# Mobile screen reception kiosk

**Who and why**
- We sell to malls, exhibition halls and stations from our catalogue. They want a life-size figure on a screen that greets visitors, talks with them and answers by touch.
- Staff move it to a new spot a few times a week. It then stands free, unattended, among the public.

**What it must do**
- 55-inch upright touch screen, with the touch area reaching down to 500 mm above the floor or lower, for children and wheelchair users.
- See, hear and answer a visitor about 1 m away.
- Stay upright under a push of 100 N at 1.5 m height, from the front or from behind, however it was parked.

**Limits**
- Floor space: 900 x 650 mm, in every parked position.
- Passes a doorway 900 mm wide and 2,100 mm high.
- Mass: 100 kg at most.
- Indoor use, 5 to 35 °C, running all day.

**Must connect to**
- 230 V mains by a detachable IEC C13 cord; 275 W at most. Exposed metal is earthed.
- Wired network by RJ45 plug.
- Some sites insist on tying it down: two M12 floor studs.

**Safety and service**
- Nobody reaches mains parts without a key or a tool.
- One technician swaps the computer or a power supply from behind, with the kiosk standing.

**Business**
- 300 a year.
- Cost to build: 2,500 US dollars at most, bought units included.
- We run a general fabrication and assembly shop. Regular suppliers cover casting, moulding, printing, machining, extrusion, sheet and tube work, rubber and foam, glass, circuit boards and finishing.

The designer's answer:

## What the push asks for

The hardest load is the push: 100 N x 1.5 m = 150 N m about the floor. A finger on the screen gives about 10 N and decides nothing. The push settles the wheel positions, the foot joint and the uprights.

## Pushed, not driven

A driven base needs motors, a battery, a charger and obstacle sensing. For a few moves a week, 2,500 dollars does not stretch to that. I use four bought swivel casters with 65 mm twin wheels, a 50 kg rating and total brakes. At the point of tipping, two casters carry everything, about 46 kg each at the heavier mass estimate below. The two loaded brakes must then hold 50 N x 0.0325 m = 1.6 N m each.

## How far apart the wheels stand

A swivel caster moves its own contact point. With 20 mm of trail swung inward, a stem 265 mm from the middle gives a 245 mm arm. Turned with a wheel's corner outward, the same caster reaches about 57 mm past its stem, so the parked depth is at most 644 mm.

My first mass estimate, brought up to this base, is 81 kg; adding up the pieces gives about 92 kg. Both still need weighing. The centre of mass lies less than 6 mm ahead of the middle, so a push from behind has an arm of 239 mm:

- 92 kg: 216 N m, which takes 144 N.
- 81 kg: 190 N m, which takes 127 N.

Stems at 220 mm, under a base 480 mm deep, would leave an arm of 194 mm. Such a kiosk, at 71 kg, would take only 90 N.

The alternative is a shallower base with ballast. At the 100 kg limit the arm could shrink to 150 / 981 = 153 mm, but every unit would then carry some 20 kg of dead steel. Depth is cheaper. The only ballast is two 1.6 kg bars, 213 mm forward of the middle, which balance the rear bay.

The base is 800 x 570 x 50 mm. A 4 mm caster plate, 3 mm skirts and a 3 mm top are welded round three 3 mm channels. The outer two take the caster loads to the slab's foot screws. Two M12 weld nuts, 340 mm apart, serve sites that tie it down.

Visitors will step on the base, so the third channel holds up the middle of its top. An adult on one foot, 1,000 N at mid-length, gives the channel about 50 MPa. The panels beside it are 246 mm wide. With the same load on a patch 80 mm across, and their edges taken as hinged, they see 3 x 1000 / (2π x 3²) x (1.3 ln(2 x 246 / (π x 40)) + 0.97) = 146 MPa, against 235 MPa yield. A 2 mm top would see 328 MPa, and 392 MPa without the channel.

## A thin screen with a low bay

Electronics in the base would sit lowest, but the base has 43 mm inside, and the computer with its graphics card stands about 70 mm above its tray. A cabinet of full depth to the top would enclose a metre of space that nothing there needs. So the slab is 50 mm deep, and a bay behind its lower part, 676 mm wide and reaching 797 mm above the floor, holds the computer, supplies, fans and speakers.

The picture starts 435 mm above the floor. That meets the touch height and leaves room below the display for the electronics tray.

## Holding the slab up

The slab is 770 mm wide and the display 705 mm. Inside each side rail that leaves 21.5 mm for structure and play. A folded pan would have to find its stiffness in that strip; a 40 x 20 x 1.5 mm steel tube, deep side front to rear, does it directly. Each tube takes half of 100 N x 1.33 m at its lowest rivet-nut hole, about 67 N m. That gives about 50 MPa, against 235 MPa yield.

The tubes stand on a 10 mm foot bar, held from below by six M8 screws. Two lugs carry the rear screws 52 mm behind the slab's middle. Under a push from behind, these see about 0.9 kN each.

Two gussets, three bent cross members and a 1.5 mm carrier sheet complete the welded frame.

## Glass, touch and display

The front is 4 mm toughened glass with a capacitive film behind it. An infrared touch frame would need a raised rim in front of the glass. The 12.4 kg pane stands on two rubber blocks, and acrylic foam tape holds it to the carrier, so the tape does not hang the weight.

The display stands on two more blocks on the lowest cross member, with 1.5 mm free at each side. Four slotted brackets press it lightly on a foam seal that keeps dust out.

## Hearing and seeing

Four microphones at 34 mm pitch and a camera share one window, 1,739 mm above the floor. The microphone board lies in a pocket in the back of the milled bezel. Each sound port is then 5.25 mm long and, with the hole through the 1.6 mm board, has its quarter-wave resonance at about 12 kHz, above speech. The speakers sit a metre lower to limit echo, and the amplifier sends a reference signal for cancelling it. The camera tilts 0 to 15 degrees down and is clamped once, on site.

## Power and heat

The display side takes 24 V x 3.3 A + 12 V x 2.9 A, the computer 12 V x 11.3 A: 250 W in all. That leaves 25 W of the 275 W for supply losses. Two bought supplies share it, one for the computer alone.

If all 275 W warmed the bay's air by 15 K, it would need 275 / (1.2 x 1005 x 15) = 15 l/s. Air enters through 45 filtered slots low in the door, passes the supplies and computer, and leaves through two 80 mm fans at the top.

Mains enters at a C14 inlet with a two-pole switch and fuse. Earth leads run from the tray to the frame and on to the base, and to the bay, door and upper cover. Power and the echo reference climb the left upright, data leads the right.

## Making 300 a year

- **Sheet parts:** laser-cut and bent, because press tools for this many different panels would strain the cost aim. Bends follow standard radii, and corners are relieved or left open.
- **Side rails and top cap:** 6063 extrusions, about 1,000 m of rail a year. One section gives the rounded edge and the screw pad.
- **Corner keys:** moulded ABS.
- **Sensor bezel:** milled from 6061 bar, since its pockets differ front and back.
- **Seals and support blocks:** die-cut foam and rubber; the door's seal is bought foam tape.
- **Upper cover:** 5052 aluminium, light enough for one person to lift off.
- **Boards:** four are our own; display, touch and backlight boards are bought.

## Assembly and service

Base and frame are welded and coated separately. Rails, cap, glass, bezel and display follow, then the two electronics plates, built up on the bench and wired once they are in place. The base is screwed on, then the bay, the upper cover and last the door.

The door opening is 644 x 443 mm. The tray, 634 mm wide, passes through it whole. Hooks inside the door keep it in place when locked, even with its outside hinges unscrewed. The upper cover hangs on two shoulder screws while its other screws are out.

## Check against the brief

- **55-inch touch screen, touch down to 500 mm:** met; the picture starts at 435 mm.
- **See, hear and answer at 1 m:** to be tested.
- **Push of 100 N at 1.5 m:** to be tested. With the wheels swung inward it takes 144 N at 92 kg, and 81 x 9.81 x 0.239 / 1.5 = 127 N at 81 kg.
- **Floor space:** met, 800 x 644 mm at the casters' furthest reach.
- **Doorway:** met, 800 mm wide and 1,825 mm high.
- **Mass:** not shown until the kiosk is weighed; the estimates are 81 and 92 kg, against 100 kg.
- **275 W at 230 V:** to be tested; the supplies must average 91% efficiency. If their data sheets promise less, better supplies or a computer that draws less must go in.
- **5 to 35 °C all day:** to be tested; the fans' flow through the filter has yet to be checked against the 15 l/s.
- **C13 cord, RJ45, M12 studs:** met, by a C14 inlet, an RJ45 socket and two M12 weld nuts.
- **Earthing:** not met yet. The aluminium microphone strip is glued on fabric and has no path to earth, so it must be cut from plastic sheet instead; the model still has it in aluminium. The rest is to be tested; the anodised rails, cap and bezel have no earth lead and rely on their screws. Anodising and paint insulate, so these screws meet bare metal at both ends, under toothed washers. Rails and bezel are tapped, and the cap's screw seats spot-faced, after anodising; the seats and nut threads on the frame are masked when it is coated.
- **Key or tool for mains parts:** met; they lie behind screwed panels and a locked door, and the vent slots are 4 mm wide, too narrow for a finger.
- **Service from behind:** met; the tray with the computer and both supplies measures 634 x 192 mm, the door opening 644 x 443 mm.
- **2,500 dollars:** not costed; bought units, made parts and labour still have to be priced. Unpowered casters, sheet parts without press tools and bought display boards serve it.

Weak spots: a hard shove of 250 N tips the kiosk. Standing free, it would need an arm of 375 / 981 = 382 mm even at 100 kg, more than half the allowed depth, so where crowds press it must be bolted to the two floor studs. The base top bears an adult on one foot, but the casters aren't rated for it: right above one of them, the adult's 102 kg and a quarter of the kiosk put some 125 kg on a 50 kg caster. What it bears standing still has to come from its maker and be tried before release; if that is under 125 kg, a stronger caster must go in, which the model doesn't have yet.

design.py (build123d, millimetres) builds the pieces and their assembly, and ends with product, the parts list, where each made piece names the folder of its shop programs. Its other words: bodies: what moves as one, the first standing still; joins: how the copies of a body hold; joints: a tree, each at 0 in the pose drawn; after: joints that move first; holds_by: the pair that keeps a setting, or hand, or load; stops: copies that meet at the end of a range; rolls: how it runs on the floor; cables: drawn only; order: each copy with the way it comes from, and how far; show: about six seconds of the product at work; along: threaded on before the wire is fixed; in_place: wound, tied or threaded where it sits; yearly: how many are made in a year; spec: the ratings, loads, sizes and flows of such a product; turn: leaves its place by turning; drives: what moves each axis. Part 1 of 4:

FILE: design.py
"""Avatar reception kiosk: a 55-inch touch screen in a glass-fronted slab, on a steel base with four braked casters."""

import math

from build123d import *


# ---------------------------------------------------------------- sizes
# Holes for screws and for pressed-in fasteners
CLEAR = {2: 2.4, 3: 3.4, 4: 4.5, 8: 9}
PITCH = {2: 0.4, 3: 0.5, 4: 0.7, 6: 1, 8: 1.25, 12: 1.75}
CLINCH_HOLE = {3: 4.2, 4: 5.4}
STANDOFF_HOLE, WIDE_HOLE = 4.2, 5.5
RIVET_NUT_D, RIVET_NUT_HEAD, RIVET_NUT_L, RIVET_NUT_PLAIN = 6, 8, 9, 3  # countersunk M4, as set
WASHER = {3: (3.2, 7, 0.5), 4: (4.3, 9, 0.8), 8: (8.4, 16, 1.6)}  # ISO 7089: bore, outside, thickness
TOOTHED_WASHER, TOOTHED_M3 = (4.3, 8, 0.5), (3.2, 6, 0.4)  # DIN 6798 A, pressed flat

# Base
BASE_W, BASE_D, BASE_H, BASE_R = 800, 570, 50, 90
BASE_Z, BASE_T = 85, 3
DECK = BASE_Z + BASE_H
PLATE_T, ACCESS_D, PLATE_WINDOW, PLATE_WINDOW_X = 4, 22, (220, 360), 150  # caster plate
STIFFENER_X, STIFFENER_W, STIFFENER_L, STIFFENER_T = 318, 72, BASE_D - 50, 3
CASTER_X, CASTER_Y = 300, 265
WELD_NUT_PILOT, WELD_NUT_HOLE = (14.8, 1.25), 15  # DIN 929 M12
ANCHOR_Y = 170  # where a site wants it tied down, two more weld nuts take stock M12 x 120 studs, which run down 19 into drop-in floor anchors
WELD_NUTS = [*[(x * CASTER_X, y * CASTER_Y) for x in (-1, 1) for y in (-1, 1)], (0, -ANCHOR_Y), (0, ANCHOR_Y)]
BALLAST_L, BALLAST_W, BALLAST_H, BALLAST_X, BALLAST_Y = 170, 40, 30, 130, -213  # two bars, beside the middle stiffener: 3 kg at the front of the base balance the rear bay and its open door

# Caster, measured from its mounting face
WHEEL_D, WHEEL_W, WHEEL_GAP, TRAIL, AXLE_D = 65, 17, 15, 20, 8
AXLE_Z = WHEEL_D / 2 - BASE_Z
STEM_D, STEM_L, RACE_D, RACE_H, KINGPIN_D, KINGPIN_L = 12, 25, 34, 4, 10, 14
COLLAR_AF, COLLAR_H = 19, 9  # takes a spanner with jaws 8 thick
HOOD_W, HOOD_NOSE, HOOD_TAIL = 46, 22, 36
PEDAL_PIVOT, PEDAL_PIN_D, PEDAL_W, PEDAL_TURN, SHOE_D, SHOE_ANGLE = (18, AXLE_Z + 1.5), 5, 28, 15, 6, 25

# Slab, from the front to the rear
SLAB_W, SLAB_D, TOP = 770, 50, 1825
RAIL_W, RAIL_R = 11, 10
RAIL_WALL, RAIL_PAD, RAIL_PAD_W = 2, 4.5, 10
GLASS_T, GLASS_GAP, GLASS_TOP, TAPE_T, TAPE_W = 4, 1, 1820, 1, 19
CARRIER_T, LEDGE = 1.5, 7.5
BLOCK_L, BLOCK_T, BLOCK_X = 80, 2, 190  # setting blocks under the glass
TUBE_W, TUBE_D, TUBE_WALL, TUBE_R = 20, 40, 1.5, 3
FRAME_X = SLAB_W / 2 - RAIL_W
INNER_X = FRAME_X - TUBE_W
GLASS_Y = GLASS_GAP - SLAB_D / 2
CARRIER_Y = GLASS_Y + GLASS_T + TAPE_T
FRAME_Y = CARRIER_Y + CARRIER_T
REAR_Y = FRAME_Y + TUBE_D
TUBE_Y = FRAME_Y + TUBE_D / 2
GLASS_Z = DECK + CARRIER_T + BLOCK_T
GLASS_W, GLASS_H = 2 * (FRAME_X - GLASS_GAP), GLASS_TOP - GLASS_Z
CAP_T = 3
CAP_BOX_H, CAP_WALL, CAP_LEG = 11, 2, 38
KEY_L, KEY_W, KEY_WALL, KEY_PLAY, KEY_DRAFT = 16, 24.4, 1.8, 0.3, 1
TRIM_GAP = 0.5  # under the rails and at the cap's ends, for the scatter of the welded frame
RAIL_Z, RAIL_TOP, CAP_L = DECK + TRIM_GAP, TOP - CAP_T, 2 * (INNER_X - TRIM_GAP)
CARRIER_TOP = RAIL_TOP - 1

# Welded frame
FOOT_T, FOOT_LUG_X, FOOT_LUG_W, FOOT_LUG_Y = 10, 314, 40, 68
FOOT_SCREWS = [(s * x, y) for s in (-1, 1) for x, y in ((300, 0), (335, 0), (FOOT_LUG_X, 52))]
DOWEL_X, DOWEL_D, DOWEL_L = 240, 6, 16
UPRIGHT_Z, UPRIGHT_TOP = DECK + FOOT_T, RAIL_TOP - CAP_BOX_H
UPRIGHT_MID = (UPRIGHT_Z + UPRIGHT_TOP) / 2
RAIL_SCREW_Z = [UPRIGHT_MID + 300 * (k - 2.5) for k in range(6)]
COVER_SCREW_Z = [UPRIGHT_MID + 180 * (k - 4.5) for k in range(10)]
COVER_SCREW_X = FRAME_X - TUBE_W / 2
RAIL_HOLE, DRIVER_HOLE, PLUG_WELD_D = 3.8, 8, 6
GUSSET_W, GUSSET_H, GUSSET_T, GUSSET_Y = 36, 60, 3, 14
CROSS_H, CROSS_D, CROSS_T = 30, 30, 1.2
CROSS_Y = FRAME_Y + CROSS_D

# Display
PICTURE_W, PICTURE_H, PICTURE_Z = 680, 1210, 1040
WINDOW_MARGIN = 2  # more than the display's play of 1.5 between the uprights
LCD_W, LCD_H, LCD_T, PANEL_T, PANEL_MARGIN, PANEL_PLAY = 705, 1235, 17, 2, 5, 1.2
SEAL_W, SEAL_T, SEAL_GAP, SEAL_INSET = 5, 3, 2, 3  # soft foam on the display's metal rim, 5 kPa and 100 N in all
FILM_T, FILM_MARGIN = 0.3, 13  # touch film: 84 columns and 150 rows at about 8, with their tracks in the border
TAIL_X, TAIL_W, TAIL_OFFSETS = -40, 40.5, (-50, 0, 50)  # three bare tails of 80 ways at 0.5
NOTCH_W, NOTCH_FLOOR, NOTCH_FILL = 150, 2, 12  # takes the tails, and is open to the window
LCD_Y = FRAME_Y + SEAL_GAP
LCD_BACK = LCD_Y + LCD_T
VESA, LCD_BOSS_H = 400, 7.5  # VESA 400 x 400, M6
BRACKET_X, BRACKET_W, BRACKET_T, BRACKET_SPAN, BRACKET_END = 250, 40, 1.5, 42, 11
LCD_BLOCK_X, LCD_BLOCK_T = 300, 5  # the display stands on two blocks on the lowest cross member
CROSS_OFFSET = LCD_H / 2 + LCD_BLOCK_T + CROSS_H / 2
CROSS_Z = [PICTURE_Z - CROSS_OFFSET, PICTURE_Z + CROSS_OFFSET, UPRIGHT_TOP - 2 - CROSS_H / 2]
TAIL_Z = PICTURE_Z - (LCD_H + LCD_BLOCK_T) / 2
CROSS_TAPE_Z = [GLASS_Z + 20, *CROSS_Z]
SIDE_TAPE_L, CROSS_TAPE_L = 1670, GLASS_W - 2 * TAPE_W

# Sensor window
SENSOR_Z, BEZEL_W, BEZEL_H, BEZEL_LIP_T, BEZEL_CHAMFER = 1739, 295, 58, 4, 1.5
BEZEL_LAP, GASKET_T, GASKET_GAP, SLOT_PLAY = 7, 1.5, 1, 1.5
BEZEL_BOSS_T = TAPE_T + GLASS_T + GASKET_GAP
BEZEL_T = BEZEL_BOSS_T + BEZEL_LIP_T
BEZEL_SCREWS, BEZEL_THREAD = [(x, z) for x in (-110, 110) for z in (-18, 18)], 6.5
STRIP_X, STRIP_W, STRIP_H, STRIP_T, MESH_T, INSERT_PLAY = -63, 152, 40, 1, 0.5, 0.6
MIC_X, MIC_SPOT_D, MIC_PORT_D = [-127 + 34 * k for k in range(4)], 16, 2
LAMP_X, LAMP_SPOT_D, PIPE_D, PIPE_L = 3, 6, 3, 4.5
CAMERA_X, PANE_W, PANE_H, PANE_T, PANE_LEDGE = 72, 104, 26, 2, 2.5
LENS_POCKET_W, LENS_POCKET_H, LENS_POCKET_R, PIPE_HOLE = 40, 32, 5, 3.1
# The microphone board lies in a pocket of the bezel, so that each port is only 5.25 long and resonates above 12 kHz
MIC_POCKET_DEPTH, MIC_POCKET_PLAY, MIC_POCKET_R = 4.5, 1, 4.5
MIC_SOCKET_X, PIN_POCKET = 12, (9, 20, 1.5)  # room for the pins of the board's socket
BOOT_D, BOOT_BORE, BOOT_L = 10, 2.5, 2  # sponge rubber, squeezed to 1.25

# Camera and its tilting mount
MOUNT_T, MOUNT_W, MOUNT_H, MOUNT_STUD = 1.5, 58, 72, 29  # a socket passes above and below the cradle
PIVOT_Y, PIVOT_Z, CLAMP_R, TILT = -8, SENSOR_Z + 2, 12, 15
CRADLE_H, CRADLE_BACK, CRADLE_NOSE = 42, 20, 5.5
CRADLE_CORNER = 24  # the cheeks' cut corners stay off the bracket's bends at full tilt
CRADLE_PLAY = 0.25  # for the bends and the coat; the cheeks spring shut under their screws
CAMERA_BOARD, CAMERA_HOLES, PILLAR_L, LENS_D, LENS_L = 38, 34, 11, 14, 22  # 38 x 38 board camera, M12 lens

# Rear bay, door and upper cover
BAY_W, BAY_Y, BAY_T, BAY_Z, BAY_SLOPE, BAY_TOP = 676, 74, 1.2, DECK + 1, 30, 797
OPENING_W, OPENING_Z, OPENING_TOP, OPENING_R = 644, 202, 645, 8  # the tray and the controller plate pass through it whole
SILL_D, SILL_RELIEF, KICK_W = 25, 3, 576  # two flanges make a channel of the wall under the opening
DOOR_W, DOOR_D, DOOR_LAP = BAY_W - 1, 7.8, 12
DOOR_GAP, DOOR_SEAL_W, DOOR_SEAL_T, DOOR_SEAL_INSET = 0.8, 8, 10, 2.5  # the seal holds the door off the bay, against its cams
DOOR_RISE = DOOR_GAP + DOOR_D
DOOR_Y, DOOR_Z, DOOR_H = BAY_Y + DOOR_RISE, (OPENING_Z + OPENING_TOP) / 2, OPENING_TOP - OPENING_Z + 2 * DOOR_LAP
HINGE_SPAN, HINGE_L, HINGE_LEAF, HINGE_T, HINGE_R, HINGE_PIN_D, HINGE_HEEL, DOOR_SWING = 330, 50, 38, 2.5, 4.5, 5, 12, 120
HINGE_HOLE, HINGE_PITCH = 29, 30  # from the pin, and apart
LOCK_X, LOCK_SPAN, LOCK_D, LOCK_AF, LOCK_L, LOCK_PLUG_D, CAM_L, CAM_W, CAM_T, CAM_SQUARE = -290, 270, 19, 16, 16, 13, 42, 16, 2, 7
CAM_WING, CAM_RAMP = 19, 4.5
HINGE_X, HINGE_Y = BAY_W / 2 + HINGE_R, DOOR_Y + HINGE_R
# Two dogs hook behind the opening's edge at the hinges, and a third stands against its other edge: locked, the door stays on without its hinges
DOG_T, DOG_H, DOG_L, DOG_D, DOG_PLAY, DOG_REACH, DOG_THROAT, DOG_CORNER = 1.5, 26, 24, 25, 3, 9, 26.5, 8
DOG_SPAN = OPENING_TOP - OPENING_Z - 2 * (OPENING_R + 1) - DOG_H
STAY_X, STAY_H, STAY_LEG, STAY_END = 310, 24, 36, 12  # two stays tie the shell to the lowest cross member, by screws that lie behind the door
VENT_W, VENT_L, VENT_PITCH, VENT_COUNT = 4, 50, 9, 45
INTAKE_X, INTAKE_Z = 65, 265  # behind both supplies, the host and the graphics card
FILTER_W, FILTER_H, FILTER_T, FILTER_FRAME_T, FILTER_RIM = 410, 76, 6, 1, 20
FILTER_SCREWS = [(x * (FILTER_W + FILTER_RIM) / 2, z * (FILTER_H / 2 - 10)) for x in (-1, 1) for z in (-1, 1)]
FAN_X, FAN_Z, FAN_SIZE, FAN_T, FAN_HOLES, FAN_BORE, FAN_HUB = 60, 705, 80, 25, 71.5, 76, 32  # 80 mm fan
FAN_PILOT, FAN_SCREW_D, FAN_SCREW_L = 4.3, 5, 10
SPEAKER_X, SPEAKER_W, SPEAKER_H, SPEAKER_D, SPEAKER_EARS, SPEAKER_PROUD, SPEAKER_GASKET_T = 235, 90, 50, 28, 104, 5, 4.5
ANTENNA_X, SMA_D, SMA_PITCH = 140, 6.35, 0.7  # RP-SMA, 1/4-36
PANEL_X, PANEL_Z, PANEL_W, PANEL_H, PANEL_RIM = -170, 165, 240, 46, 6
PANEL_STUDS = [(x * (PANEL_W / 2 - PANEL_RIM), z * (PANEL_H / 2 - PANEL_RIM)) for x in (-1, 1) for z in (-1, 1)]  # flush outside, nutted inside
INLET_X, INLET_W, INLET_H, INLET_D = -240, 47, 27.5, 44  # IEC 60320 C14 module
LAN_X, RESET_X, PORT_EARS, PORT_D, RESET_D = -170, -85, 28, 28, 12
COVER_T, COVER_FLANGE, COVER_LIP, COVER_FLANGE_W = 1.2, 9, 16, 690
HANG_Z, HANG_HEAD, HANG_NECK, KEYHOLE_D, KEYHOLE_W, KEYHOLE_LIFT = COVER_SCREW_Z[-2], (10, 2), (6, 1.6), 11, 6.5, 3  # two shoulder screws in keyholes hold the unscrewed cover
COVER_Z, COVER_TOP = BAY_TOP + 1, RAIL_TOP - KEYHOLE_LIFT - 1
BAY_SCREW_Z, UPPER_SCREW_Z = [z for z in COVER_SCREW_Z if z < BAY_TOP], [z for z in COVER_SCREW_Z if z > COVER_Z and z != HANG_Z]
# The ribs span from upright to upright, and miss the display's timing board and bosses; under 250 N a rib sags 4 of the 7 that it has
RIB_Z, RIB_L, RIB_W, RIB_CROWN, RIB_H = (890, 1170, 1380, 1590), 2 * (INNER_X - 2), 90, 60, 11

# Electronics
PCB_T, PCB_HOLE, PCB_R, PCB_INSET = 1.6, 3.2, 3, 4
TRAY_W, TRAY_H, TRAY_Z, TRAY_T, TRAY_RISE, TRAY_FOOT = 590, 174, 294, 1, 8, 22
TRAY_Y = FRAME_Y + TRAY_RISE + TRAY_T
TRAY_STUDS = [(x * (TRAY_W + TRAY_FOOT + 2) / 2, TRAY_Z + z * 74) for x in (-1, 1) for z in (-1, 1)]
SHELF_W, SHELF_H, SHELF_Z, SHELF_FLANGE = 600, 164, 548, 6.5  # controller plate
SHELF_Y = LCD_BACK + LCD_BOSS_H
SHELF_SCREWS = [(x * 290, SHELF_Z + z * 66) for x in (-1, 1) for z in (-1, 1)]
SUPPLY_X, DISPLAY_SUPPLY_Z, HOST_SUPPLY_Z = -105, 326, 236
SUPPLY_L, DISPLAY_SUPPLY_W, DISPLAY_SUPPLY_H, HOST_SUPPLY_W, HOST_SUPPLY_H = 199, 98, 38, 63, 35.5
DISPLAY_SUPPLY_HOLES = [(x, y) for x in (-60, 60) for y in (-40, 40)]
SUPPLY_PLATE_L, SUPPLY_PLATE_HOLES, HEAD_HOLE = 224, [(x, y) for x in (-106, 106) for y in (-42, 42)], 8
HOST_SUPPLY_HOLES = [(x, y) for x in (-94, 94) for y in (-21, 21)]
STRIP_PITCH, STRIP_LEVEL, GLAND_LEVEL, SUPPLY_LUG_T = 9.5, 9, 17.5, 2
MAINS_X, MAINS_Z, MAINS_W, MAINS_H, POLE_PITCH, MAINS_EARS, MAINS_EAR_T = -278, 262, 24, 24, 14, 54, 3
HOST_X, HOST_Z, HOST_SIZE, SLOT_X, SLOT_L, SLOT_H = 125, TRAY_Z, 170, -72, 89, 11
HOST_HOLES = [(-78.6, 74.8), (78.8, 52), (78.8, -80.1), (-78.6, -80.1)]  # mini-ITX
HOST_ANTENNA, RADIO_H, COAX_D, COAX_H = (-45, 55), 2.4, 2, 1.25  # U.FL socket
HOST_COOLER = 80
# Low-profile PCI Express x16 card, measured from the foot of its fingers and from the outside of its bracket
CARD_L, CARD_W, CARD_TONGUE, CARD_FINGERS = 168, 69, 8, 47
CARD_COOLER, CARD_COOLER_AT, CARD_FAN = (54, 144, 31), (6.5, -8), 48
CHIP_H, COOLER_SCREWS = 2.5, [(x, y) for x in (-18, 18) for y in (-24, 24)]
IO_T, IO_W, IO_TIP, IO_TOP, IO_TAB, IO_SCREW = 0.8, 18.4, 15.6, 63.6, 11.4, 5.1
RISER_LEVEL, RISER_L, RISER_SOCKET, RISER_BUSH, RISER_SCREW_SPAN = 35, 116, 11, 4, 104  # the level leaves 27 between the card's fans and the tray
HOLDER_L, HOLDER_LEG, HOLDER_FOOT, HOLDER_SCREW, HOLDER_SCREW_SPAN, HOLDER_RISE, HOLDER_FLANGE, HOLDER_EAR = 120, 79, 13.5, 8, 90, 7, 21, (18, 13)
STANDOFF_SHORT, STANDOFF_MID, STANDOFF_TALL = 6, 8, 25
STANDOFF_AF, STANDOFF_STUD, STANDOFF_THREAD = 6, 6, 10  # the host's are hexagon spacers, which seat it on 18 mm2 round each hole of 4
GROMMET_D, GROMMET_NECK, GROMMET_LIP = 8, 5.5, 1.25
GROMMET_H = PCB_T + 2 * GROMMET_LIP
MIC_BOARD_X, MIC_BOARD_L, MIC_BOARD_W, MIC_BOARD_SCREW_X, MIC_INLET_D = -58, 152, 24, (-110, -42, -10), 0.5
MIC_POCKET = (MIC_BOARD_L + 2 * MIC_POCKET_PLAY, MIC_BOARD_W + 2 * MIC_POCKET_PLAY, MIC_POCKET_R)
ZIF = (46, 5.5, 2)  # socket for a tail of the touch film
CORE_AT, CORE_L, CORE_W, CORE_ROWS, CORE_PINS, CORE_SCREWS, CORE_RISE = (-22, -4), 56, 38, 30, 10, 46, 11
HEADER_PITCH, HEADER_H = 2.54, 8.5
PAD_SIZE, PAD_T = 25, 5.5  # leads the amplifier's heat into the controller plate
LUG_T, LUG_L, LUG_BARREL = 0.8, 18, 4.5
LOOM_Y, LOOM_X = 7.5, (349.5, 345)  # between the display and the cover's ribs
CROSSING_Y, CROSSING_Z = 17, (1628, 1654)  # the looms step back to pass the cross member above the display
CLIP_Z, TOP_CLIP_X = (670, 820, 960, 1100, 1275, 1440, 1530), (-140, 0, 140)
TOP_LOOM_Y, TOP_LOOM_Z = -6, CROSS_Z[1] + CROSS_H / 2 + INNER_X - LOOM_X[0]

# Boards: x, z, length, width
BOARDS = {"Power board": (-215, 495, 100, 44), "Backlight driver": (-215, 590, 120, 60), "Amplifier": (-70, 585, 96, 64),
          "Display controller": (90, 570, 140, 90), "Touch controller": (TAIL_X, 493, 170, 44), "Speech carrier": (-250, 1736, 140, 66)}

# Keyed plugs: the nose's length, width and depth, then the body's length, width and height
PLUGS = {"XH2": (5.8, 4.1, 5, 7.3, 5.7, 2.8), "XH4": (10.8, 4.1, 5, 12.3, 5.7, 2.8), "XH6": (15.8, 4.1, 5, 17.3, 5.7, 2.8),  # JST XH
         "USB": (12, 4.5, 9, 15.5, 7.5, 22), "HDMI": (14, 4.5, 7, 20, 10, 24), "LAN": (11.7, 8, 13, 12, 10, 20),  # USB A, HDMI A, RJ45
         "Power": (9.6, 9.6, 10, 11, 11, 9), "Ribbon": (30, 4, 5, 32, 5, 9), "Mains": (30, 6, 8, 32, 8, 10)}
SOCKET_WALL, SOCKET_FLOOR, PLUG_GRIP = 0.8, 2, 0.04


# ---------------------------------------------------------------- places
def rear(x, y, z, turn=0):
    """A place whose own z points to the rear and whose own y points up."""
    return Location(Plane((x, y, z), x_dir=(-1, 0, 0), z_dir=(0, 1, 0))) * Rot(0, 0, turn)


def front(x, y, z, turn=0):
    """A place whose own z points to the front and whose own y points up."""
    return Location(Plane((x, y, z), x_dir=(1, 0, 0), z_dir=(0, -1, 0))) * Rot(0, 0, turn)


def spots(place, points):
    """Where points of a unit lie across (x) and up (z) in the kiosk."""
    return [(p.X, p.Z) for p in ((place * Pos(x, y)).position for x, y in points)]


def above(points, z0):
    return [(x, z - z0) for x, z in points]


def corner_holes(board):
    length, width = BOARDS[board][2:]
    return [(x * (length / 2 - PCB_INSET), y * (width / 2 - PCB_INSET)) for x in (-1, 1) for y in (-1, 1)]


def upright_socket(kind, x, y, turn=0, floor=PCB_T):
    """The mouth of a socket that stands on a board."""
    return kind, Pos(x, y, floor + PLUGS[kind][2] + SOCKET_FLOOR) * Rot(0, 0, turn)


def edge_socket(kind, x, y, floor=PCB_T):
    """The mouth of a socket that lies at a board's upper or lower edge."""
    return kind, Pos(x, y, floor + PLUGS[kind][1] / 2 + SOCKET_WALL) * Rot(-math.copysign(90, y), 0, 0)


SIDES = (-1, 1)
HOST_Y = TRAY_Y + STANDOFF_TALL
RISER_X = HOST_X - SLOT_X
FINGERS_X, IO_Z = RISER_X + PCB_T / 2 + RISER_SOCKET - CARD_TONGUE, HOST_Z + (SLOT_L - 5) / 2 + CARD_FINGERS
CARD_X, CARD_Y, CARD_Z = FINGERS_X + CARD_W / 2, HOST_Y + PCB_T + RISER_LEVEL + PCB_T / 2, IO_Z - CARD_L / 2
MIC_FLOOR_Y = CARRIER_Y - MIC_POCKET_DEPTH
PANEL_Y = BAY_Y + BAY_T
BAY_IN = BAY_Y - BAY_T
PLACE = {name: rear(x, CARRIER_Y + STANDOFF_MID if name == "Speech carrier" else SHELF_Y + STANDOFF_SHORT, z) for name, (x, z, *_) in BOARDS.items()}
PLACE |= {"Host board": rear(HOST_X, HOST_Y, HOST_Z), "Graphics card": front(CARD_X, CARD_Y, CARD_Z),
          "Microphone board": rear(MIC_BOARD_X, MIC_FLOOR_Y + GROMMET_LIP, SENSOR_Z),
          "Camera": rear(CAMERA_X, PIVOT_Y + CRADLE_BACK - PILLAR_L - PCB_T, PIVOT_Z),
          "LCD chassis": rear(0, LCD_BACK, PICTURE_Z), "Mains inlet": rear(INLET_X, PANEL_Y, PANEL_Z),
          "Display supply": rear(SUPPLY_X, TRAY_Y + TRAY_T, DISPLAY_SUPPLY_Z), "Host supply": rear(SUPPLY_X, TRAY_Y, HOST_SUPPLY_Z),
          "Mains block": rear(MAINS_X, TRAY_Y, MAINS_Z), "Sensor bezel": front(0, CARRIER_Y, SENSOR_Z)}
PLACE["Speech core"] = PLACE["Speech carrier"] * Pos(*CORE_AT, PCB_T + CORE_RISE)

SOCKETS = {
    "Power board": {"in": upright_socket("XH4", 30, -14), **{name: upright_socket("XH2", 30 - 15 * k, 15) for k, name in enumerate(("speech", "left fan", "right fan", "amplifier", "display"))}},
    "Amplifier": {"power": upright_socket("XH2", 30, -26), "line": upright_socket("XH4", -25, -26), "left": upright_socket("XH2", 30, 26),
                  "right": upright_socket("XH2", -30, 26), "reference": upright_socket("XH4", 0, 26)},
    "Speech carrier": {"power": upright_socket("XH2", 52, 27), "reference": upright_socket("XH4", 50, -27), "usb": upright_socket("XH4", -30, 27),
                       "microphones": upright_socket("XH6", -62, 3, 90)},
    "Microphone board": {"out": upright_socket("XH6", MIC_BOARD_X - MIC_SOCKET_X, 0, 90)},
    "Backlight driver": {"power": upright_socket("XH4", 42, -20), "leds": upright_socket("XH6", 0, 22), "enable": upright_socket("XH2", -45, -20)},
    "Display controller": {"video": edge_socket("HDMI", -30, -45), "power": upright_socket("XH2", 55, -28), "enable": upright_socket("XH2", 55, 0),
                           "panel": upright_socket("Ribbon", -20, 35)},
    "Touch controller": {"usb": upright_socket("XH4", -62, 14)},
    "Host board": {"lan": edge_socket("LAN", 62, 85), **{name: edge_socket("USB", x, 85) for name, x in (("service", 38), ("touch", -10), ("speech", -34), ("camera", -58))},
                   "power": upright_socket("Power", 72, HOST_SUPPLY_Z - HOST_Z), "audio": upright_socket("XH4", 12, 62), "reset": upright_socket("XH2", 60, -70),
                   "fan": upright_socket("XH4", -15, 62)},
    "Graphics card": {"video": edge_socket("HDMI", -5, CARD_L / 2)},
    "Camera": {"usb": edge_socket("XH4", 0, -CAMERA_BOARD / 2)},
    "LCD chassis": {"panel": edge_socket("Ribbon", -250, -90, floor=3), "leds": upright_socket("XH6", 215, -320, floor=0)},
    "Mains inlet": {"out": ("Mains", Pos(0, 0, -INLET_D) * Rot(180, 0, 0))},
}
OWN_BOARDS = ("Power board", "Amplifier", "Speech carrier", "Microphone board")
SHELF_BOARDS = ("Power board", "Backlight driver", "Amplifier", "Display controller", "Touch controller")
SERVICE_PORT = ("Host board", "service")  # stays free for a keyboard or a stick, behind the locked door
PORTS = {kind: [(unit, name) for unit, ports in SOCKETS.items() for name, (k, _) in ports.items() if k == kind and (unit, name) != SERVICE_PORT] for kind in PLUGS}
PLUG_AT = {kind: [(unit, PLACE[unit] * SOCKETS[unit][name][1]) for unit, name in ports] for kind, ports in PORTS.items()}
SOCKET_AT = {kind: [(unit, place) for unit, place in PLUG_AT[kind] if unit in OWN_BOARDS] for kind in ("XH2", "XH4", "XH6")}

CASTERS = [Pos(x * CASTER_X, y * CASTER_Y, BASE_Z) for x in SIDES for y in SIDES]
BRACKETS = [rear(s * BRACKET_X, CROSS_Y, z, turn) for z, turn in zip(CROSS_Z, (0, 180)) for s in SIDES]
LCD_SCREWS = [(s * BRACKET_X, v * (CROSS_OFFSET - BRACKET_SPAN)) for v in SIDES for s in SIDES]
SHELF_STANDOFFS = [p for name in SHELF_BOARDS for p in spots(PLACE[name], corner_holes(name))]
SPEECH_STANDOFFS = spots(PLACE["Speech carrier"], corner_holes("Speech carrier"))
HOST_STANDOFFS = spots(PLACE["Host board"], HOST_HOLES)
HOLDER_SCREWS = [(FINGERS_X + HOLDER_LEG + HOLDER_SCREW, HOST_Z + s * HOLDER_SCREW_SPAN / 2) for s in SIDES]
RISER_SCREWS = [Pos(RISER_X - PCB_T / 2 - RISER_BUSH - TRAY_T, CARD_Y - HOLDER_RISE, HOST_Z + s * RISER_SCREW_SPAN / 2) * Rot(0, -90, 0) for s in SIDES]
RISER_BUSHES = [(s * RISER_SCREW_SPAN / 2, RISER_LEVEL - SLOT_H + PCB_T / 2 - HOLDER_RISE) for s in SIDES]
CARD_TAB = Pos(FINGERS_X + IO_TOP, CARD_Y - HOLDER_RISE, IO_Z + IO_SCREW) * Rot(0, 90, 0)
MIC_SCREWS = [rear(x, MIC_FLOOR_Y, SENSOR_Z) for x in MIC_BOARD_SCREW_X]
MOUNT_STUDS = [(CAMERA_X, SENSOR_Z + s * MOUNT_STUD) for s in SIDES]
DISPLAY_SUPPLY_SCREWS = spots(PLACE["Display supply"], DISPLAY_SUPPLY_HOLES)
SUPPLY_PLATE_SCREWS = spots(PLACE["Display supply"], SUPPLY_PLATE_HOLES)
HOST_SUPPLY_SCREWS = spots(PLACE["Host supply"], HOST_SUPPLY_HOLES)
MAINS_SCREWS = [(MAINS_X, MAINS_Z + s * MAINS_EARS / 2) for s in SIDES]
TRAY_NUTS = HOST_SUPPLY_SCREWS + MAINS_SCREWS + SUPPLY_PLATE_SCREWS + HOLDER_SCREWS + HOST_STANDOFFS
FAN_SCREWS = [(s * FAN_X + x * FAN_HOLES / 2, FAN_Z + z * FAN_HOLES / 2) for s in SIDES for x in SIDES for z in SIDES]
SPEAKER_SCREWS = [(s * SPEAKER_X + x * SPEAKER_EARS / 2, FAN_Z) for s in SIDES for x in SIDES]
PORT_SCREWS = [(LAN_X + s * PORT_EARS / 2, PANEL_Z) for s in SIDES]
CORE_SPACERS = [(CORE_AT[0] + s * CORE_SCREWS / 2, CORE_AT[1]) for s in SIDES]
CORE_SOCKETS = [(CORE_AT[0], CORE_AT[1] + s * CORE_ROWS / 2) for s in SIDES]
FANS = [front(s * FAN_X, BAY_IN, FAN_Z) for s in SIDES]
SPEAKERS = [front(s * SPEAKER_X, BAY_Y - STANDOFF_MID - GROMMET_LIP, FAN_Z) for s in SIDES]
LOCKS = [rear(LOCK_X, DOOR_Y, DOOR_Z + s * LOCK_SPAN / 2, -90) for s in SIDES]
HINGES = [Pos(HINGE_X, HINGE_Y, DOOR_Z + s * HINGE_SPAN / 2) for s in SIDES]
DOGS = [Pos(x, DOOR_Y - BAY_T, DOOR_Z + z) for x, z in (*[(OPENING_W / 2 - DOG_PLAY, s * DOG_SPAN / 2) for s in SIDES], (DOG_L + DOG_PLAY - OPENING_W / 2, 0))]
STAYS = [rear(s * STAY_X, CROSS_Y, CROSS_Z[0], 90 + 90 * s) for s in SIDES]
DOOR_LEAF_SCREWS = [hinge * Pos(-HINGE_HOLE, -HINGE_R, s * HINGE_PITCH / 2) * Rot(-90, 0, 0) for hinge in HINGES for s in SIDES]
BAY_LEAF_SCREWS = [hinge * Pos(-HINGE_R, -HINGE_HOLE, s * HINGE_PITCH / 2) * Rot(0, 90, 0) for hinge in HINGES for s in SIDES]
CRADLE_W = MOUNT_W - 2 * (MOUNT_T + CRADLE_PLAY)
TILT_SCREWS = [Pos(CAMERA_X, y, PIVOT_Z) * Rot(0, s * 90, 0) for y in (PIVOT_Y, PIVOT_Y + CLAMP_R) for s in SIDES]

# Earth studs: the sheet, the stud's place on its far face, the sheet's thickness, and the way that each lug points.
# The leads of bay, cover and door are made off on the bench; their other ends go on the tray's studs, which face the opening
EARTH = {"inlet": ("Electronics tray-1", rear(-280, TRAY_Y - TRAY_T, 320), TRAY_T, {"inlet": 0}),
         "tray": ("Electronics tray-1", rear(-266, TRAY_Y - TRAY_T, 350), TRAY_T, {"block": -90, "frame": 0}),
         "bond": ("Electronics tray-1", rear(18, TRAY_Y - TRAY_T, 330), TRAY_T, {"bay": -90, "cover": 90}),
         "hinge": ("Electronics tray-1", rear(TRAY_STUDS[-1][0], FRAME_Y, TRAY_Z), TRAY_T, {"door": 90}),
         "frame": ("Glass carrier-1", rear(-338, CARRIER_Y, 315), CARRIER_T, {"tray": 90, "base": -90}),
         "base": ("Base top-1", Pos(-200, 38, DECK - BASE_T), BASE_T, {"frame": 180}),
         "bay": ("Bay shell-1", front(-10, BAY_Y, 182), BAY_T, {"bond": 0, "plate": 180}),
         "plate": ("Connector plate-1", front(-202, PANEL_Y, 156), BAY_T, {"bay": 90}),
         "cover": ("Upper cover-1", front(-60, REAR_Y + COVER_T, 830), COVER_T, {"bond": -90}),
         "door": ("Rear door-1", front(280, DOOR_Y, 400), BAY_T, {"hinge": 90})}
TRAY_EARTHS = [name for name, (sheet, *_) in EARTH.items() if sheet == "Electronics tray-1"]
EARTH_SPOT = {name: (place.position.X, place.position.Z) for name, (_, place, *_) in EARTH.items()}
LUGS = {(name, way): place * Pos(0, 0, t + k * LUG_T) * Rot(0, 0, turn) for name, (_, place, t, ways) in EARTH.items() for k, (way, turn) in enumerate(ways.items())}
EARTH_STACKS = [place * Pos(0, 0, t + len(ways) * LUG_T) for _, place, t, ways in EARTH.values()]


# ---------------------------------------------------------------- sketches that several pieces share
LOW = (Align.CENTER, Align.CENTER, Align.MIN)
HIGH = (Align.CENTER, Align.CENTER, Align.MAX)


def folded(plane, points, t, radius=None):
    """The section of a bent sheet: points on its middle line, the inside radius one thickness unless given."""
    with BuildSketch(plane) as section:
        with BuildLine():
            FilletPolyline(*points, radius=(radius or t) + t / 2)
        trace(line_width=t)
    return section.sketch


def holes(plane, *groups):
    """Round holes, each group a diameter and its places."""
    with BuildSketch(plane) as pattern:
        for d, places in groups:
            with Locations(*places):
                Circle(d / 2)
    return pattern.sketch


def vents(x, z):
    with BuildSketch(Plane.XZ) as row:
        with Locations((x, z)):
            with GridLocations(VENT_PITCH, 0, VENT_COUNT, 1):
                SlotOverall(VENT_L, VENT_W, rotation=90)
    return row.sketch


def rail_outline(plane, inset=0):
    with BuildSketch(plane) as outline:
        RectangleRounded(2 * (RAIL_W - inset), SLAB_D - 2 * inset, RAIL_R - inset)
        split(bisect_by=Plane.YZ.offset(inset))
        fillet(outline.vertices().group_by(Axis.X)[0], 0.5)
    return outline.sketch


def double_d(plane, d, flats):
    with BuildSketch(plane) as outline:
        Circle(d / 2)
        Rectangle(flats, 2 * d, mode=Mode.INTERSECT)
    return outline.sketch


def keyed(plane, kind, grip=0):
    """A plug's nose, with the two cut corners that let it in one way only."""
    with BuildSketch(plane) as outline:
        Rectangle(PLUGS[kind][0], PLUGS[kind][1] + grip)
        chamfer(outline.vertices().group_by(Axis.Y)[0], 1)
    return outline.sketch


def socket_block(kind):
    length, width, depth = PLUGS[kind][:3]
    with BuildPart() as socket:
        Box(length + 2 * SOCKET_WALL, width + 2 * SOCKET_WALL, depth + SOCKET_FLOOR, align=HIGH)
        extrude(keyed(Plane.XY, kind), amount=-depth, mode=Mode.SUBTRACT)
    return socket.part


def sockets_of(unit):
    return [mouth * socket_block(kind) for kind, mouth in SOCKETS[unit].values()]


# ---------------------------------------------------------------- base
def make_base_top():
    with BuildPart() as top:
        with BuildSketch():
            RectangleRounded(BASE_W, BASE_D, BASE_R)
        extrude(amount=BASE_T)
        stud = EARTH["base"][1].position
        extrude(holes(Plane.XY, (CLEAR[8], FOOT_SCREWS), (DOWEL_D + 0.5, [(s * DOWEL_X, TUBE_Y) for s in SIDES]), (4, [(stud.X, stud.Y)])), amount=BASE_T, mode=Mode.SUBTRACT)
    return top.part


def make_base_skirt():
    x, y = (BASE_W - BASE_T) / 2, (BASE_D - BASE_T) / 2
    with BuildPart() as skirt:
        extrude(folded(Plane.XY, [(-x, 0), (-x, -y), (x, -y), (x, 0)], BASE_T, BASE_R - BASE_T), amount=BASE_H - BASE_T, dir=(0, 0, 1))
    return skirt.part


def make_caster_plate():
    with BuildPart() as plate:
        with BuildSketch():
            RectangleRounded(BASE_W - 2 * BASE_T, BASE_D - 2 * BASE_T, BASE_R - BASE_T)
            with Locations(*WELD_NUTS):
                Circle(WELD_NUT_HOLE / 2, mode=Mode.SUBTRACT)
            with Locations(*FOOT_SCREWS):
                Circle(ACCESS_D / 2, mode=Mode.SUBTRACT)
            with GridLocations(2 * PLATE_WINDOW_X, 0, 2, 1):  # windows, through which the stiffeners are welded to the top
                RectangleRounded(*PLATE_WINDOW, 20, mode=Mode.SUBTRACT)
        extrude(amount=PLATE_T)
    return plate.part


def make_base_stiffener():
    x, z = (STIFFENER_W - STIFFENER_T) / 2, BASE_H - BASE_T - PLATE_T - STIFFENER_T / 2
    with BuildPart() as channel:
        extrude(folded(Plane.XZ, [(-x, 0), (-x, z), (x, z), (x, 0)], STIFFENER_T), amount=STIFFENER_L / 2, both=True)
        places = sorted({(x - STIFFENER_X, s * y) for x, y in FOOT_SCREWS if x > 0 for s in SIDES})  # drilled for either side
        extrude(holes(Plane.XY.offset(z), (CLEAR[8], places)), amount=STIFFENER_T, both=True, mode=Mode.SUBTRACT)
    return channel.part


def make_ballast_bar():
    with BuildPart() as bar:
        with BuildSketch(Plane.YZ):
            Rectangle(BALLAST_W, BALLAST_H)
        extrude(amount=BALLAST_L / 2, both=True)
    return bar.part


def make_caster_stem():
    with BuildPart() as stem:
        Cylinder(STEM_D / 2, STEM_L, align=LOW)
        chamfer(stem.edges().group_by(Axis.Z)[-1], 1)
        with BuildSketch():
            RegularPolygon(COLLAR_AF / 2, 6, major_radius=False)
        extrude(amount=-COLLAR_H)
        with Locations((0, 0, -COLLAR_H)):
            Cylinder(RACE_D / 2, RACE_H, align=HIGH)  # dust cap over the two ball races
            Cylinder(KINGPIN_D / 2, RACE_H + KINGPIN_L, align=HIGH)
        fillet([e for e in stem.edges().filter_by(GeomType.CIRCLE) if e.radius == RACE_D / 2 and e.arc_center.Z > -COLLAR_H - 1], 3)
    return stem.part


def make_caster_hood():
    top, r = -COLLAR_H - RACE_H, WHEEL_D / 2
    with BuildPart() as hood:
        with BuildSketch(Plane.XZ) as side:
            Polygon((-HOOD_TAIL, top), (-TRAIL - r, AXLE_Z + 14), (-TRAIL, AXLE_Z), (HOOD_NOSE, AXLE_Z - 4), (HOOD_NOSE, top), align=None)
            fillet(side.vertices().group_by(Axis.Y)[-1], 6)
        extrude(amount=HOOD_W / 2, both=True)
        fillet(hood.faces().filter_by(Axis.Y).edges().filter_by(lambda e: e.center().Z > AXLE_Z + 8), 3)
        with Locations(Pos(-TRAIL, 0, AXLE_Z) * Rot(90, 0, 0)):
            Cylinder(r + 1, HOOD_W, mode=Mode.SUBTRACT)
            Cylinder(r + 1, WHEEL_GAP - 1)
            Cylinder(AXLE_D / 2 + 0.1, HOOD_W, mode=Mode.SUBTRACT)
        with Locations((0, 0, AXLE_Z - 4)):
            Box(4 * WHEEL_D, HOOD_W, WHEEL_D, align=HIGH, mode=Mode.SUBTRACT)
        with Locations(Pos(-TRAIL, 0, AXLE_Z) * Rot(90, 0, 0)):
            Cylinder(r - 8, WHEEL_GAP - 1)
            Cylinder(AXLE_D / 2 + 0.1, HOOD_W, mode=Mode.SUBTRACT)
        with Locations((0, 0, top)):
            Cylinder(KINGPIN_D / 2 + 0.05, KINGPIN_L + 0.5, align=HIGH, mode=Mode.SUBTRACT)
        with Locations(Pos(PEDAL_PIVOT[0], 0, PEDAL_PIVOT[1]) * Rot(90, 0, 0)):
            Box(20, 14, 8.4, mode=Mode.SUBTRACT)  # slot for the pedal's tongue
            Cylinder(PEDAL_PIN_D / 2 + 0.05, WHEEL_GAP, mode=Mode.SUBTRACT)
    return hood.part


def make_caster_wheel():
    r = WHEEL_D / 2
    with BuildPart() as wheel:
        with BuildSketch(Plane.YZ) as section:
            with Locations((WHEEL_GAP / 2, 0)):
                Rectangle(WHEEL_W, r, align=Align.MIN)
            fillet(section.vertices().group_by(Axis.Y)[-1], 3)
            with Locations((WHEEL_GAP / 2 + WHEEL_W, r / 2 + 1)):
                SlotOverall(r - 14, 5, rotation=90, mode=Mode.SUBTRACT)  # dished face between hub and rim
            Rectangle(WHEEL_GAP / 2, AXLE_D / 2, align=Align.MIN)
            mirror(about=Plane.YZ)
        revolve(axis=Axis.Y)
    return wheel.part


def make_caster_pedal():
    reach, angle = (WHEEL_D + SHOE_D) / 2, math.radians(SHOE_ANGLE)
    braked = Vector(-TRAIL + reach * math.cos(angle) - PEDAL_PIVOT[0], AXLE_Z - reach * math.sin(angle) - PEDAL_PIVOT[1])
    shoe = braked.rotate(Axis.Z, PEDAL_TURN)
    with BuildPart() as pedal:
        with BuildSketch(Plane.XZ):
            Circle(4)
            Polygon((-4, 0), (shoe.X - 1, shoe.Y), (9, shoe.Y + 1), (4, 0), align=None)
        extrude(amount=4, both=True)
        with BuildSketch(Plane.XZ):
            SlotCenterPoint(((shoe.X + 14) / 2, shoe.Y + 1), (13, shoe.Y + 2), 5)  # tread for the foot
        extrude(amount=PEDAL_W / 2, both=True)
        with Locations(Rot(90, 0, 0)):
            Cylinder(PEDAL_PIN_D / 2, WHEEL_GAP - 1)
        with Locations(Pos(shoe.X, 0, shoe.Y) * Rot(90, 0, 0)):
            Cylinder(SHOE_D / 2, HOOD_W - 6)
    return pedal.part


# ---------------------------------------------------------------- welded frame
def make_foot_bar():
    with BuildPart() as bar:
        with BuildSketch() as outline:
            with Locations((0, TUBE_Y)):
                Rectangle(2 * FRAME_X, TUBE_D)
            with Locations(*[(s * FOOT_LUG_X, FOOT_LUG_Y) for s in SIDES]):
                Rectangle(FOOT_LUG_W, FOOT_LUG_Y, align=(Align.CENTER, Align.MAX))
            fillet(outline.vertices().group_by(Axis.Y)[-1], 10)
        extrude(amount=FOOT_T)
        extrude(holes(Plane.XY, (8, FOOT_SCREWS), (DOWEL_D - 0.02, [(s * DOWEL_X, TUBE_Y) for s in SIDES])), amount=FOOT_T, mode=Mode.SUBTRACT)
    return bar.part

def make_upright():
    """The right-hand one; turned end for end, it is the left-hand one too."""
    rail_screws = [(-TUBE_Y, z - UPRIGHT_MID) for z in RAIL_SCREW_Z]
    with BuildPart() as tube:
        with BuildSketch():
            RectangleRounded(TUBE_W, TUBE_D, TUBE_R)
            RectangleRounded(TUBE_W - 2 * TUBE_WALL, TUBE_D - 2 * TUBE_WALL, TUBE_R - TUBE_WALL, mode=Mode.SUBTRACT)
        extrude(amount=(UPRIGHT_TOP - UPRIGHT_Z) / 2, both=True)
        extrude(holes(Plane.YZ, (RAIL_HOLE, rail_screws)), amount=TUBE_W, mode=Mode.SUBTRACT)
        extrude(holes(Plane.YZ, (DRIVER_HOLE, rail_screws)), amount=-TUBE_W, mode=Mode.SUBTRACT)
        with Locations(*[rear(0, TUBE_D / 2, z - UPRIGHT_MID) for z in COVER_SCREW_Z]):
            CounterSinkHole(RIVET_NUT_D / 2, RIVET_NUT_HEAD / 2, depth=2 * TUBE_WALL, counter_sink_angle=90)
    return tube.part


def make_gusset():
    with BuildPart() as gusset:
        with BuildSketch():
            Polygon((6, 0), (GUSSET_W, 0), (GUSSET_W, 4), (4, GUSSET_H), (0, GUSSET_H), (0, 6), align=None)
        extrude(amount=GUSSET_T)
    return gusset.part


def make_cross_member():
    y, z = CROSS_D - CROSS_T / 2, (CROSS_H - CROSS_T) / 2
    with BuildPart() as channel:
        extrude(folded(Plane.YZ, [(0, -z), (y, -z), (y, z), (0, z)], CROSS_T), amount=INNER_X, both=True)
        extrude(holes(Plane.XZ, (CLINCH_HOLE[4], [(s * x, 0) for s in SIDES for x in (BRACKET_X, STAY_X)])), amount=-CROSS_D, mode=Mode.SUBTRACT)
    return channel.part


def make_glass_carrier():
    """Its origin is on its front face, in the middle of the screen."""
    mid, foot, sensor = CARRIER_T / 2, DECK + CARRIER_T / 2 - PICTURE_Z, SENSOR_Z - PICTURE_Z
    with BuildPart() as carrier:
        extrude(folded(Plane.YZ, [(CARRIER_T - LEDGE, foot), (mid, foot), (mid, CARRIER_TOP - PICTURE_Z)], CARRIER_T), amount=FRAME_X, both=True)
        with BuildSketch(Plane.XZ):
            RectangleRounded(PICTURE_W + 2 * WINDOW_MARGIN, PICTURE_H + 2 * WINDOW_MARGIN, WINDOW_MARGIN)
            with Locations((CAMERA_X, sensor)):
                RectangleRounded(LENS_POCKET_W, LENS_POCKET_H, LENS_POCKET_R)
            with Locations((MIC_BOARD_X, sensor)):
                RectangleRounded(*MIC_POCKET)
            with Locations((TAIL_X, TAIL_Z - NOTCH_FLOOR - PICTURE_Z)):  # the touch film's tails are laid in from the window once the glass is on
                RectangleRounded(NOTCH_W, 2 * NOTCH_FILL, 1, align=(Align.CENTER, Align.MIN))
        extrude(amount=-CARRIER_T, mode=Mode.SUBTRACT)
        extrude(holes(Plane.XZ, (CLEAR[3], [(x, sensor + z) for x, z in BEZEL_SCREWS]),
                      (STANDOFF_HOLE, above(SPEECH_STANDOFFS, PICTURE_Z)), (3, above(MOUNT_STUDS, PICTURE_Z)),
                      (4, above([*TRAY_STUDS, EARTH_SPOT["frame"]], PICTURE_Z)),
                      (PLUG_WELD_D, [(s * COVER_SCREW_X, z - PICTURE_Z) for s in SIDES for z in COVER_SCREW_Z])), amount=-CARRIER_T, mode=Mode.SUBTRACT)
    return carrier.part


# ---------------------------------------------------------------- trim
def make_side_rail():
    with BuildPart() as rail:
        extrude(rail_outline(Plane.XY), amount=RAIL_TOP - RAIL_Z)
        extrude(rail_outline(Plane.XY, RAIL_WALL), amount=RAIL_TOP - RAIL_Z, mode=Mode.SUBTRACT)
        with BuildSketch():  # pad for the screws
            flank = RAIL_PAD - RAIL_WALL
            Polygon((RAIL_WALL, -RAIL_PAD_W / 2 - flank), (RAIL_PAD, -RAIL_PAD_W / 2), (RAIL_PAD, RAIL_PAD_W / 2), (RAIL_WALL, RAIL_PAD_W / 2 + flank), align=None)
        extrude(amount=RAIL_TOP - RAIL_Z)
        extrude(holes(Plane.YZ, (3, [(0, z - RAIL_Z) for z in RAIL_SCREW_Z])), amount=RAIL_PAD, mode=Mode.SUBTRACT)
    return rail.part


def make_top_cap():
    half = CROSS_Y + CAP_WALL
    with BuildPart() as cap:
        with BuildSketch(Plane.YZ) as section:
            Rectangle(SLAB_D, CAP_T, align=(Align.CENTER, Align.MIN))
            fillet(section.vertices(), 0.5)
            Rectangle(2 * half, CAP_BOX_H, align=(Align.CENTER, Align.MAX))
            Rectangle(2 * CROSS_Y, CAP_BOX_H - CAP_WALL, align=(Align.CENTER, Align.MAX), mode=Mode.SUBTRACT)
            with Locations((CROSS_Y, 0)):
                Rectangle(CAP_WALL, CAP_LEG, align=(Align.MIN, Align.MAX))
        extrude(amount=CAP_L / 2, both=True)
        extrude(holes(Plane.XZ, (WIDE_HOLE, [(s * BRACKET_X, CROSS_Z[2] - RAIL_TOP) for s in SIDES])), amount=-half, mode=Mode.SUBTRACT)
    return cap.part


def make_corner_key():
    """Closes the rail and the upright, with a tongue in the rail and a channel in the cap."""
    with BuildPart() as key:
        with BuildSketch() as head:
            with Locations((RAIL_W, 0)):
                Rectangle(RAIL_W + TUBE_W, SLAB_D, align=(Align.MAX, Align.CENTER))
            fillet(head.vertices().group_by(Axis.X)[-1], RAIL_R)
        extrude(amount=CAP_T, taper=KEY_DRAFT)
        with BuildSketch() as tongue:  # tongue and ribs
            with Locations((RAIL_PAD + KEY_PLAY, 0)):
                Rectangle(KEY_WALL, KEY_W + 6, align=(Align.MIN, Align.CENTER))
                with GridLocations(0, KEY_W + 6 - KEY_WALL, 1, 2):
                    Rectangle(RAIL_W - RAIL_WALL - RAIL_PAD - 2 * KEY_PLAY, KEY_WALL, align=(Align.MIN, Align.CENTER))
            fillet(tongue.vertices(), 0.6)
        extrude(amount=-KEY_L, taper=KEY_DRAFT)
        with BuildSketch():
            with Locations(*[(-1, s * (KEY_W - KEY_WALL) / 2) for s in SIDES]):
                RectangleRounded(TUBE_W + KEY_L, KEY_WALL, 0.6, align=(Align.MAX, Align.CENTER))
        extrude(amount=CAP_WALL + KEY_PLAY - CAP_BOX_H, taper=KEY_DRAFT)
        with BuildSketch():
            with Locations((2 - TUBE_W, 0)):
                Rectangle(KEY_L, KEY_W - KEY_WALL, align=(Align.MAX, Align.CENTER))
        extrude(amount=-KEY_WALL, taper=KEY_DRAFT)
    return key.part


# ---------------------------------------------------------------- front and display
def make_front_glass():
    with BuildPart() as glass:
        with BuildSketch():
            RectangleRounded(GLASS_W, GLASS_H, 1, align=(Align.CENTER, Align.MIN))
            with Locations((0, SENSOR_Z - GLASS_Z)):
                SlotOverall(BEZEL_W - 2 * (BEZEL_LAP - SLOT_PLAY), BEZEL_H - 2 * (BEZEL_LAP - SLOT_PLAY), mode=Mode.SUBTRACT)
        extrude(amount=GLASS_T)
    return glass.part


def strip(length, width, t):
    with BuildPart() as piece:
        with BuildSketch():
            Rectangle(length, width)
        extrude(amount=t)
    return piece.part


def make_touch_film():
    return strip(PICTURE_W + 2 * FILM_MARGIN, PICTURE_H + 2 * FILM_MARGIN, FILM_T)


def make_tail_seal():
    """Fills the notch round the touch film's tails, so that no dust gets between glass and display."""
    with BuildPart() as bead:
        with BuildSketch():
            with Locations((0, -NOTCH_FLOOR)):
                RectangleRounded(NOTCH_W, NOTCH_FILL, 1, align=(Align.CENTER, Align.MIN))
            with Locations(*[(x, 0) for x in TAIL_OFFSETS]):
                Rectangle(TAIL_W, 2 * FILM_T, mode=Mode.SUBTRACT)
        extrude(amount=CARRIER_T)
    return bead.part


def make_side_tape():
    return strip(TAPE_W, SIDE_TAPE_L, TAPE_T)


def make_cross_tape():
    return strip(CROSS_TAPE_L, TAPE_W, TAPE_T)


def make_setting_block():
    return strip(BLOCK_L, GLASS_T, BLOCK_T)


def make_lcd_block():
    return strip(BLOCK_L, LCD_T, LCD_BLOCK_T)


def make_side_seal():
    return strip(SEAL_W, LCD_H - 2 * SEAL_INSET + SEAL_W, SEAL_T)


def make_end_seal():
    return strip(LCD_W - 2 * SEAL_INSET - SEAL_W, SEAL_W, SEAL_T)


def make_lcd_panel():
    return strip(PICTURE_W + 2 * PANEL_MARGIN, PICTURE_H + 2 * PANEL_MARGIN, PANEL_T)


def make_lcd_chassis():
    """The display's backlight pan; its origin is in the middle of its back."""
    shelf = [(x, z - PICTURE_Z) for x, z in SHELF_SCREWS]
    with BuildPart() as pan:
        Box(LCD_W, LCD_H, LCD_T, align=HIGH)
        with Locations((0, 0, -LCD_T)):
            Box(PICTURE_W + 2 * (PANEL_MARGIN + PANEL_PLAY), PICTURE_H + 2 * (PANEL_MARGIN + PANEL_PLAY), PANEL_T, align=LOW, mode=Mode.SUBTRACT)
        with BuildSketch():  # pressed ribs
            with GridLocations(0, VESA, 1, 2):
                RectangleRounded(600, 50, 15)
            with Locations((0, 520)):
                RectangleRounded(600, 40, 15)
            with Locations((0, 0), (0, 360)):
                with GridLocations(120, 0, 3, 1):
                    RectangleRounded(80, 220, 15)
            with Locations((-250, 0)):
                RectangleRounded(90, 200, 15)
        extrude(amount=3, taper=45)
        with Locations((-250, 0, 0)):
            Box(70, 166, 10, align=LOW)  # cover of the timing board
        with GridLocations(VESA, VESA, 2, 2):
            Cylinder(8, LCD_BOSS_H, align=LOW)
            Cylinder(3, 2 * LCD_BOSS_H, mode=Mode.SUBTRACT)
        with Locations(*shelf):
            Cylinder(5, LCD_BOSS_H, align=LOW)
        extrude(holes(Plane.XY.offset(LCD_BOSS_H), (4, shelf)), amount=-10, mode=Mode.SUBTRACT)
        extrude(holes(Plane.XY, (4, LCD_SCREWS)), amount=-10, mode=Mode.SUBTRACT)
        add(sockets_of("LCD chassis"))
    return pan.part


def make_lcd_bracket():
    mid, drop = BRACKET_T / 2, CROSS_Y - LCD_BACK
    points = [(-BRACKET_END, mid), (BRACKET_SPAN / 2, mid), (BRACKET_SPAN / 2, mid - drop), (BRACKET_SPAN + BRACKET_END, mid - drop)]
    with BuildPart() as bracket:
        extrude(folded(Plane.YZ, points, BRACKET_T), amount=BRACKET_W / 2, both=True)
        with BuildSketch():
            SlotCenterToCenter(4, CLEAR[4], rotation=90)
            with Locations((0, BRACKET_SPAN)):
                SlotCenterToCenter(4, CLEAR[4])
        extrude(amount=drop, both=True, mode=Mode.SUBTRACT)
    return bracket.part


# ---------------------------------------------------------------- sensor window
def make_sensor_bezel():
    with BuildPart() as bezel:
        with BuildSketch(Plane.XY.offset(BEZEL_BOSS_T)):
            SlotOverall(BEZEL_W, BEZEL_H)
        extrude(amount=BEZEL_LIP_T)
        chamfer(bezel.edges().group_by(Axis.Z)[-1], BEZEL_CHAMFER)
        with BuildSketch():  # boss that passes through the glass
            SlotOverall(BEZEL_W - 2 * BEZEL_LAP, BEZEL_H - 2 * BEZEL_LAP)
        extrude(amount=BEZEL_BOSS_T)
        with BuildSketch(Plane.XY.offset(BEZEL_T)):
            with Locations((STRIP_X, 0)):
                SlotOverall(STRIP_W, STRIP_H)
        extrude(amount=-STRIP_T - MESH_T, mode=Mode.SUBTRACT)
        with BuildSketch(Plane.XY.offset(BEZEL_T)):
            with Locations((CAMERA_X, 0)):
                SlotOverall(PANE_W, PANE_H)
        extrude(amount=-PANE_T, mode=Mode.SUBTRACT)
        with BuildSketch():
            with Locations((CAMERA_X, 0)):
                SlotOverall(PANE_W - 2 * PANE_LEDGE, PANE_H - 2 * PANE_LEDGE)
        extrude(amount=BEZEL_T, mode=Mode.SUBTRACT)
        with BuildSketch():  # room for the lens to tilt
            with Locations((CAMERA_X, 0)):
                RectangleRounded(LENS_POCKET_W, LENS_POCKET_H, LENS_POCKET_R)
        extrude(amount=BEZEL_BOSS_T, mode=Mode.SUBTRACT)
        with BuildSketch():  # pocket for the microphone board
            with Locations((MIC_BOARD_X, 0)):
                RectangleRounded(*MIC_POCKET)
        extrude(amount=MIC_POCKET_DEPTH, mode=Mode.SUBTRACT)
        with BuildSketch(Plane.XY.offset(MIC_POCKET_DEPTH)):
            with Locations((MIC_SOCKET_X, 0)):
                SlotOverall(PIN_POCKET[1], PIN_POCKET[0], rotation=90)
        extrude(amount=PIN_POCKET[2], mode=Mode.SUBTRACT)
        extrude(holes(Plane.XY, (MIC_PORT_D, [(x, 0) for x in MIC_X]), (PIPE_HOLE, [(LAMP_X, 0)]), (3, [(x, 0) for x in MIC_BOARD_SCREW_X])), amount=BEZEL_T, mode=Mode.SUBTRACT)
        extrude(holes(Plane.XY, (3, BEZEL_SCREWS)), amount=BEZEL_THREAD, mode=Mode.SUBTRACT)
    return bezel.part


def make_microphone_strip():
    with BuildPart() as plate:
        with BuildSketch():
            SlotOverall(STRIP_W - INSERT_PLAY, STRIP_H - INSERT_PLAY)
        extrude(amount=STRIP_T)
        extrude(holes(Plane.XY, (MIC_SPOT_D, [(x - STRIP_X, 0) for x in MIC_X]), (LAMP_SPOT_D, [(LAMP_X - STRIP_X, 0)])), amount=STRIP_T, mode=Mode.SUBTRACT)
    return plate.part


def make_acoustic_mesh():
    with BuildPart() as mesh:
        with BuildSketch():
            SlotOverall(STRIP_W - INSERT_PLAY, STRIP_H - INSERT_PLAY)
            with Locations((LAMP_X - STRIP_X, 0)):
                Circle(PIPE_D / 2 + 0.25, mode=Mode.SUBTRACT)
        extrude(amount=MESH_T)
    return mesh.part


def make_camera_pane():
    with BuildPart() as pane:
        with BuildSketch():
            SlotOverall(PANE_W - INSERT_PLAY, PANE_H - INSERT_PLAY)
        extrude(amount=PANE_T)
    return pane.part


def make_bezel_gasket():
    with BuildPart() as gasket:
        with BuildSketch():
            SlotOverall(BEZEL_W - 1, BEZEL_H - 1)
            SlotOverall(BEZEL_W - 2 * BEZEL_LAP + 1, BEZEL_H - 2 * BEZEL_LAP + 1, mode=Mode.SUBTRACT)
        extrude(amount=GASKET_T)
    return gasket.part


def make_microphone_boot():
    with BuildPart() as boot:
        with BuildSketch():
            Circle(BOOT_D / 2)
            Circle(BOOT_BORE / 2, mode=Mode.SUBTRACT)
        extrude(amount=BOOT_L)
    return boot.part


def make_light_pipe():
    with BuildPart() as pipe:
        Cylinder(PIPE_D / 2, PIPE_L, align=HIGH)
        chamfer(pipe.edges().group_by(Axis.Z)[0], 0.3)
    return pipe.part
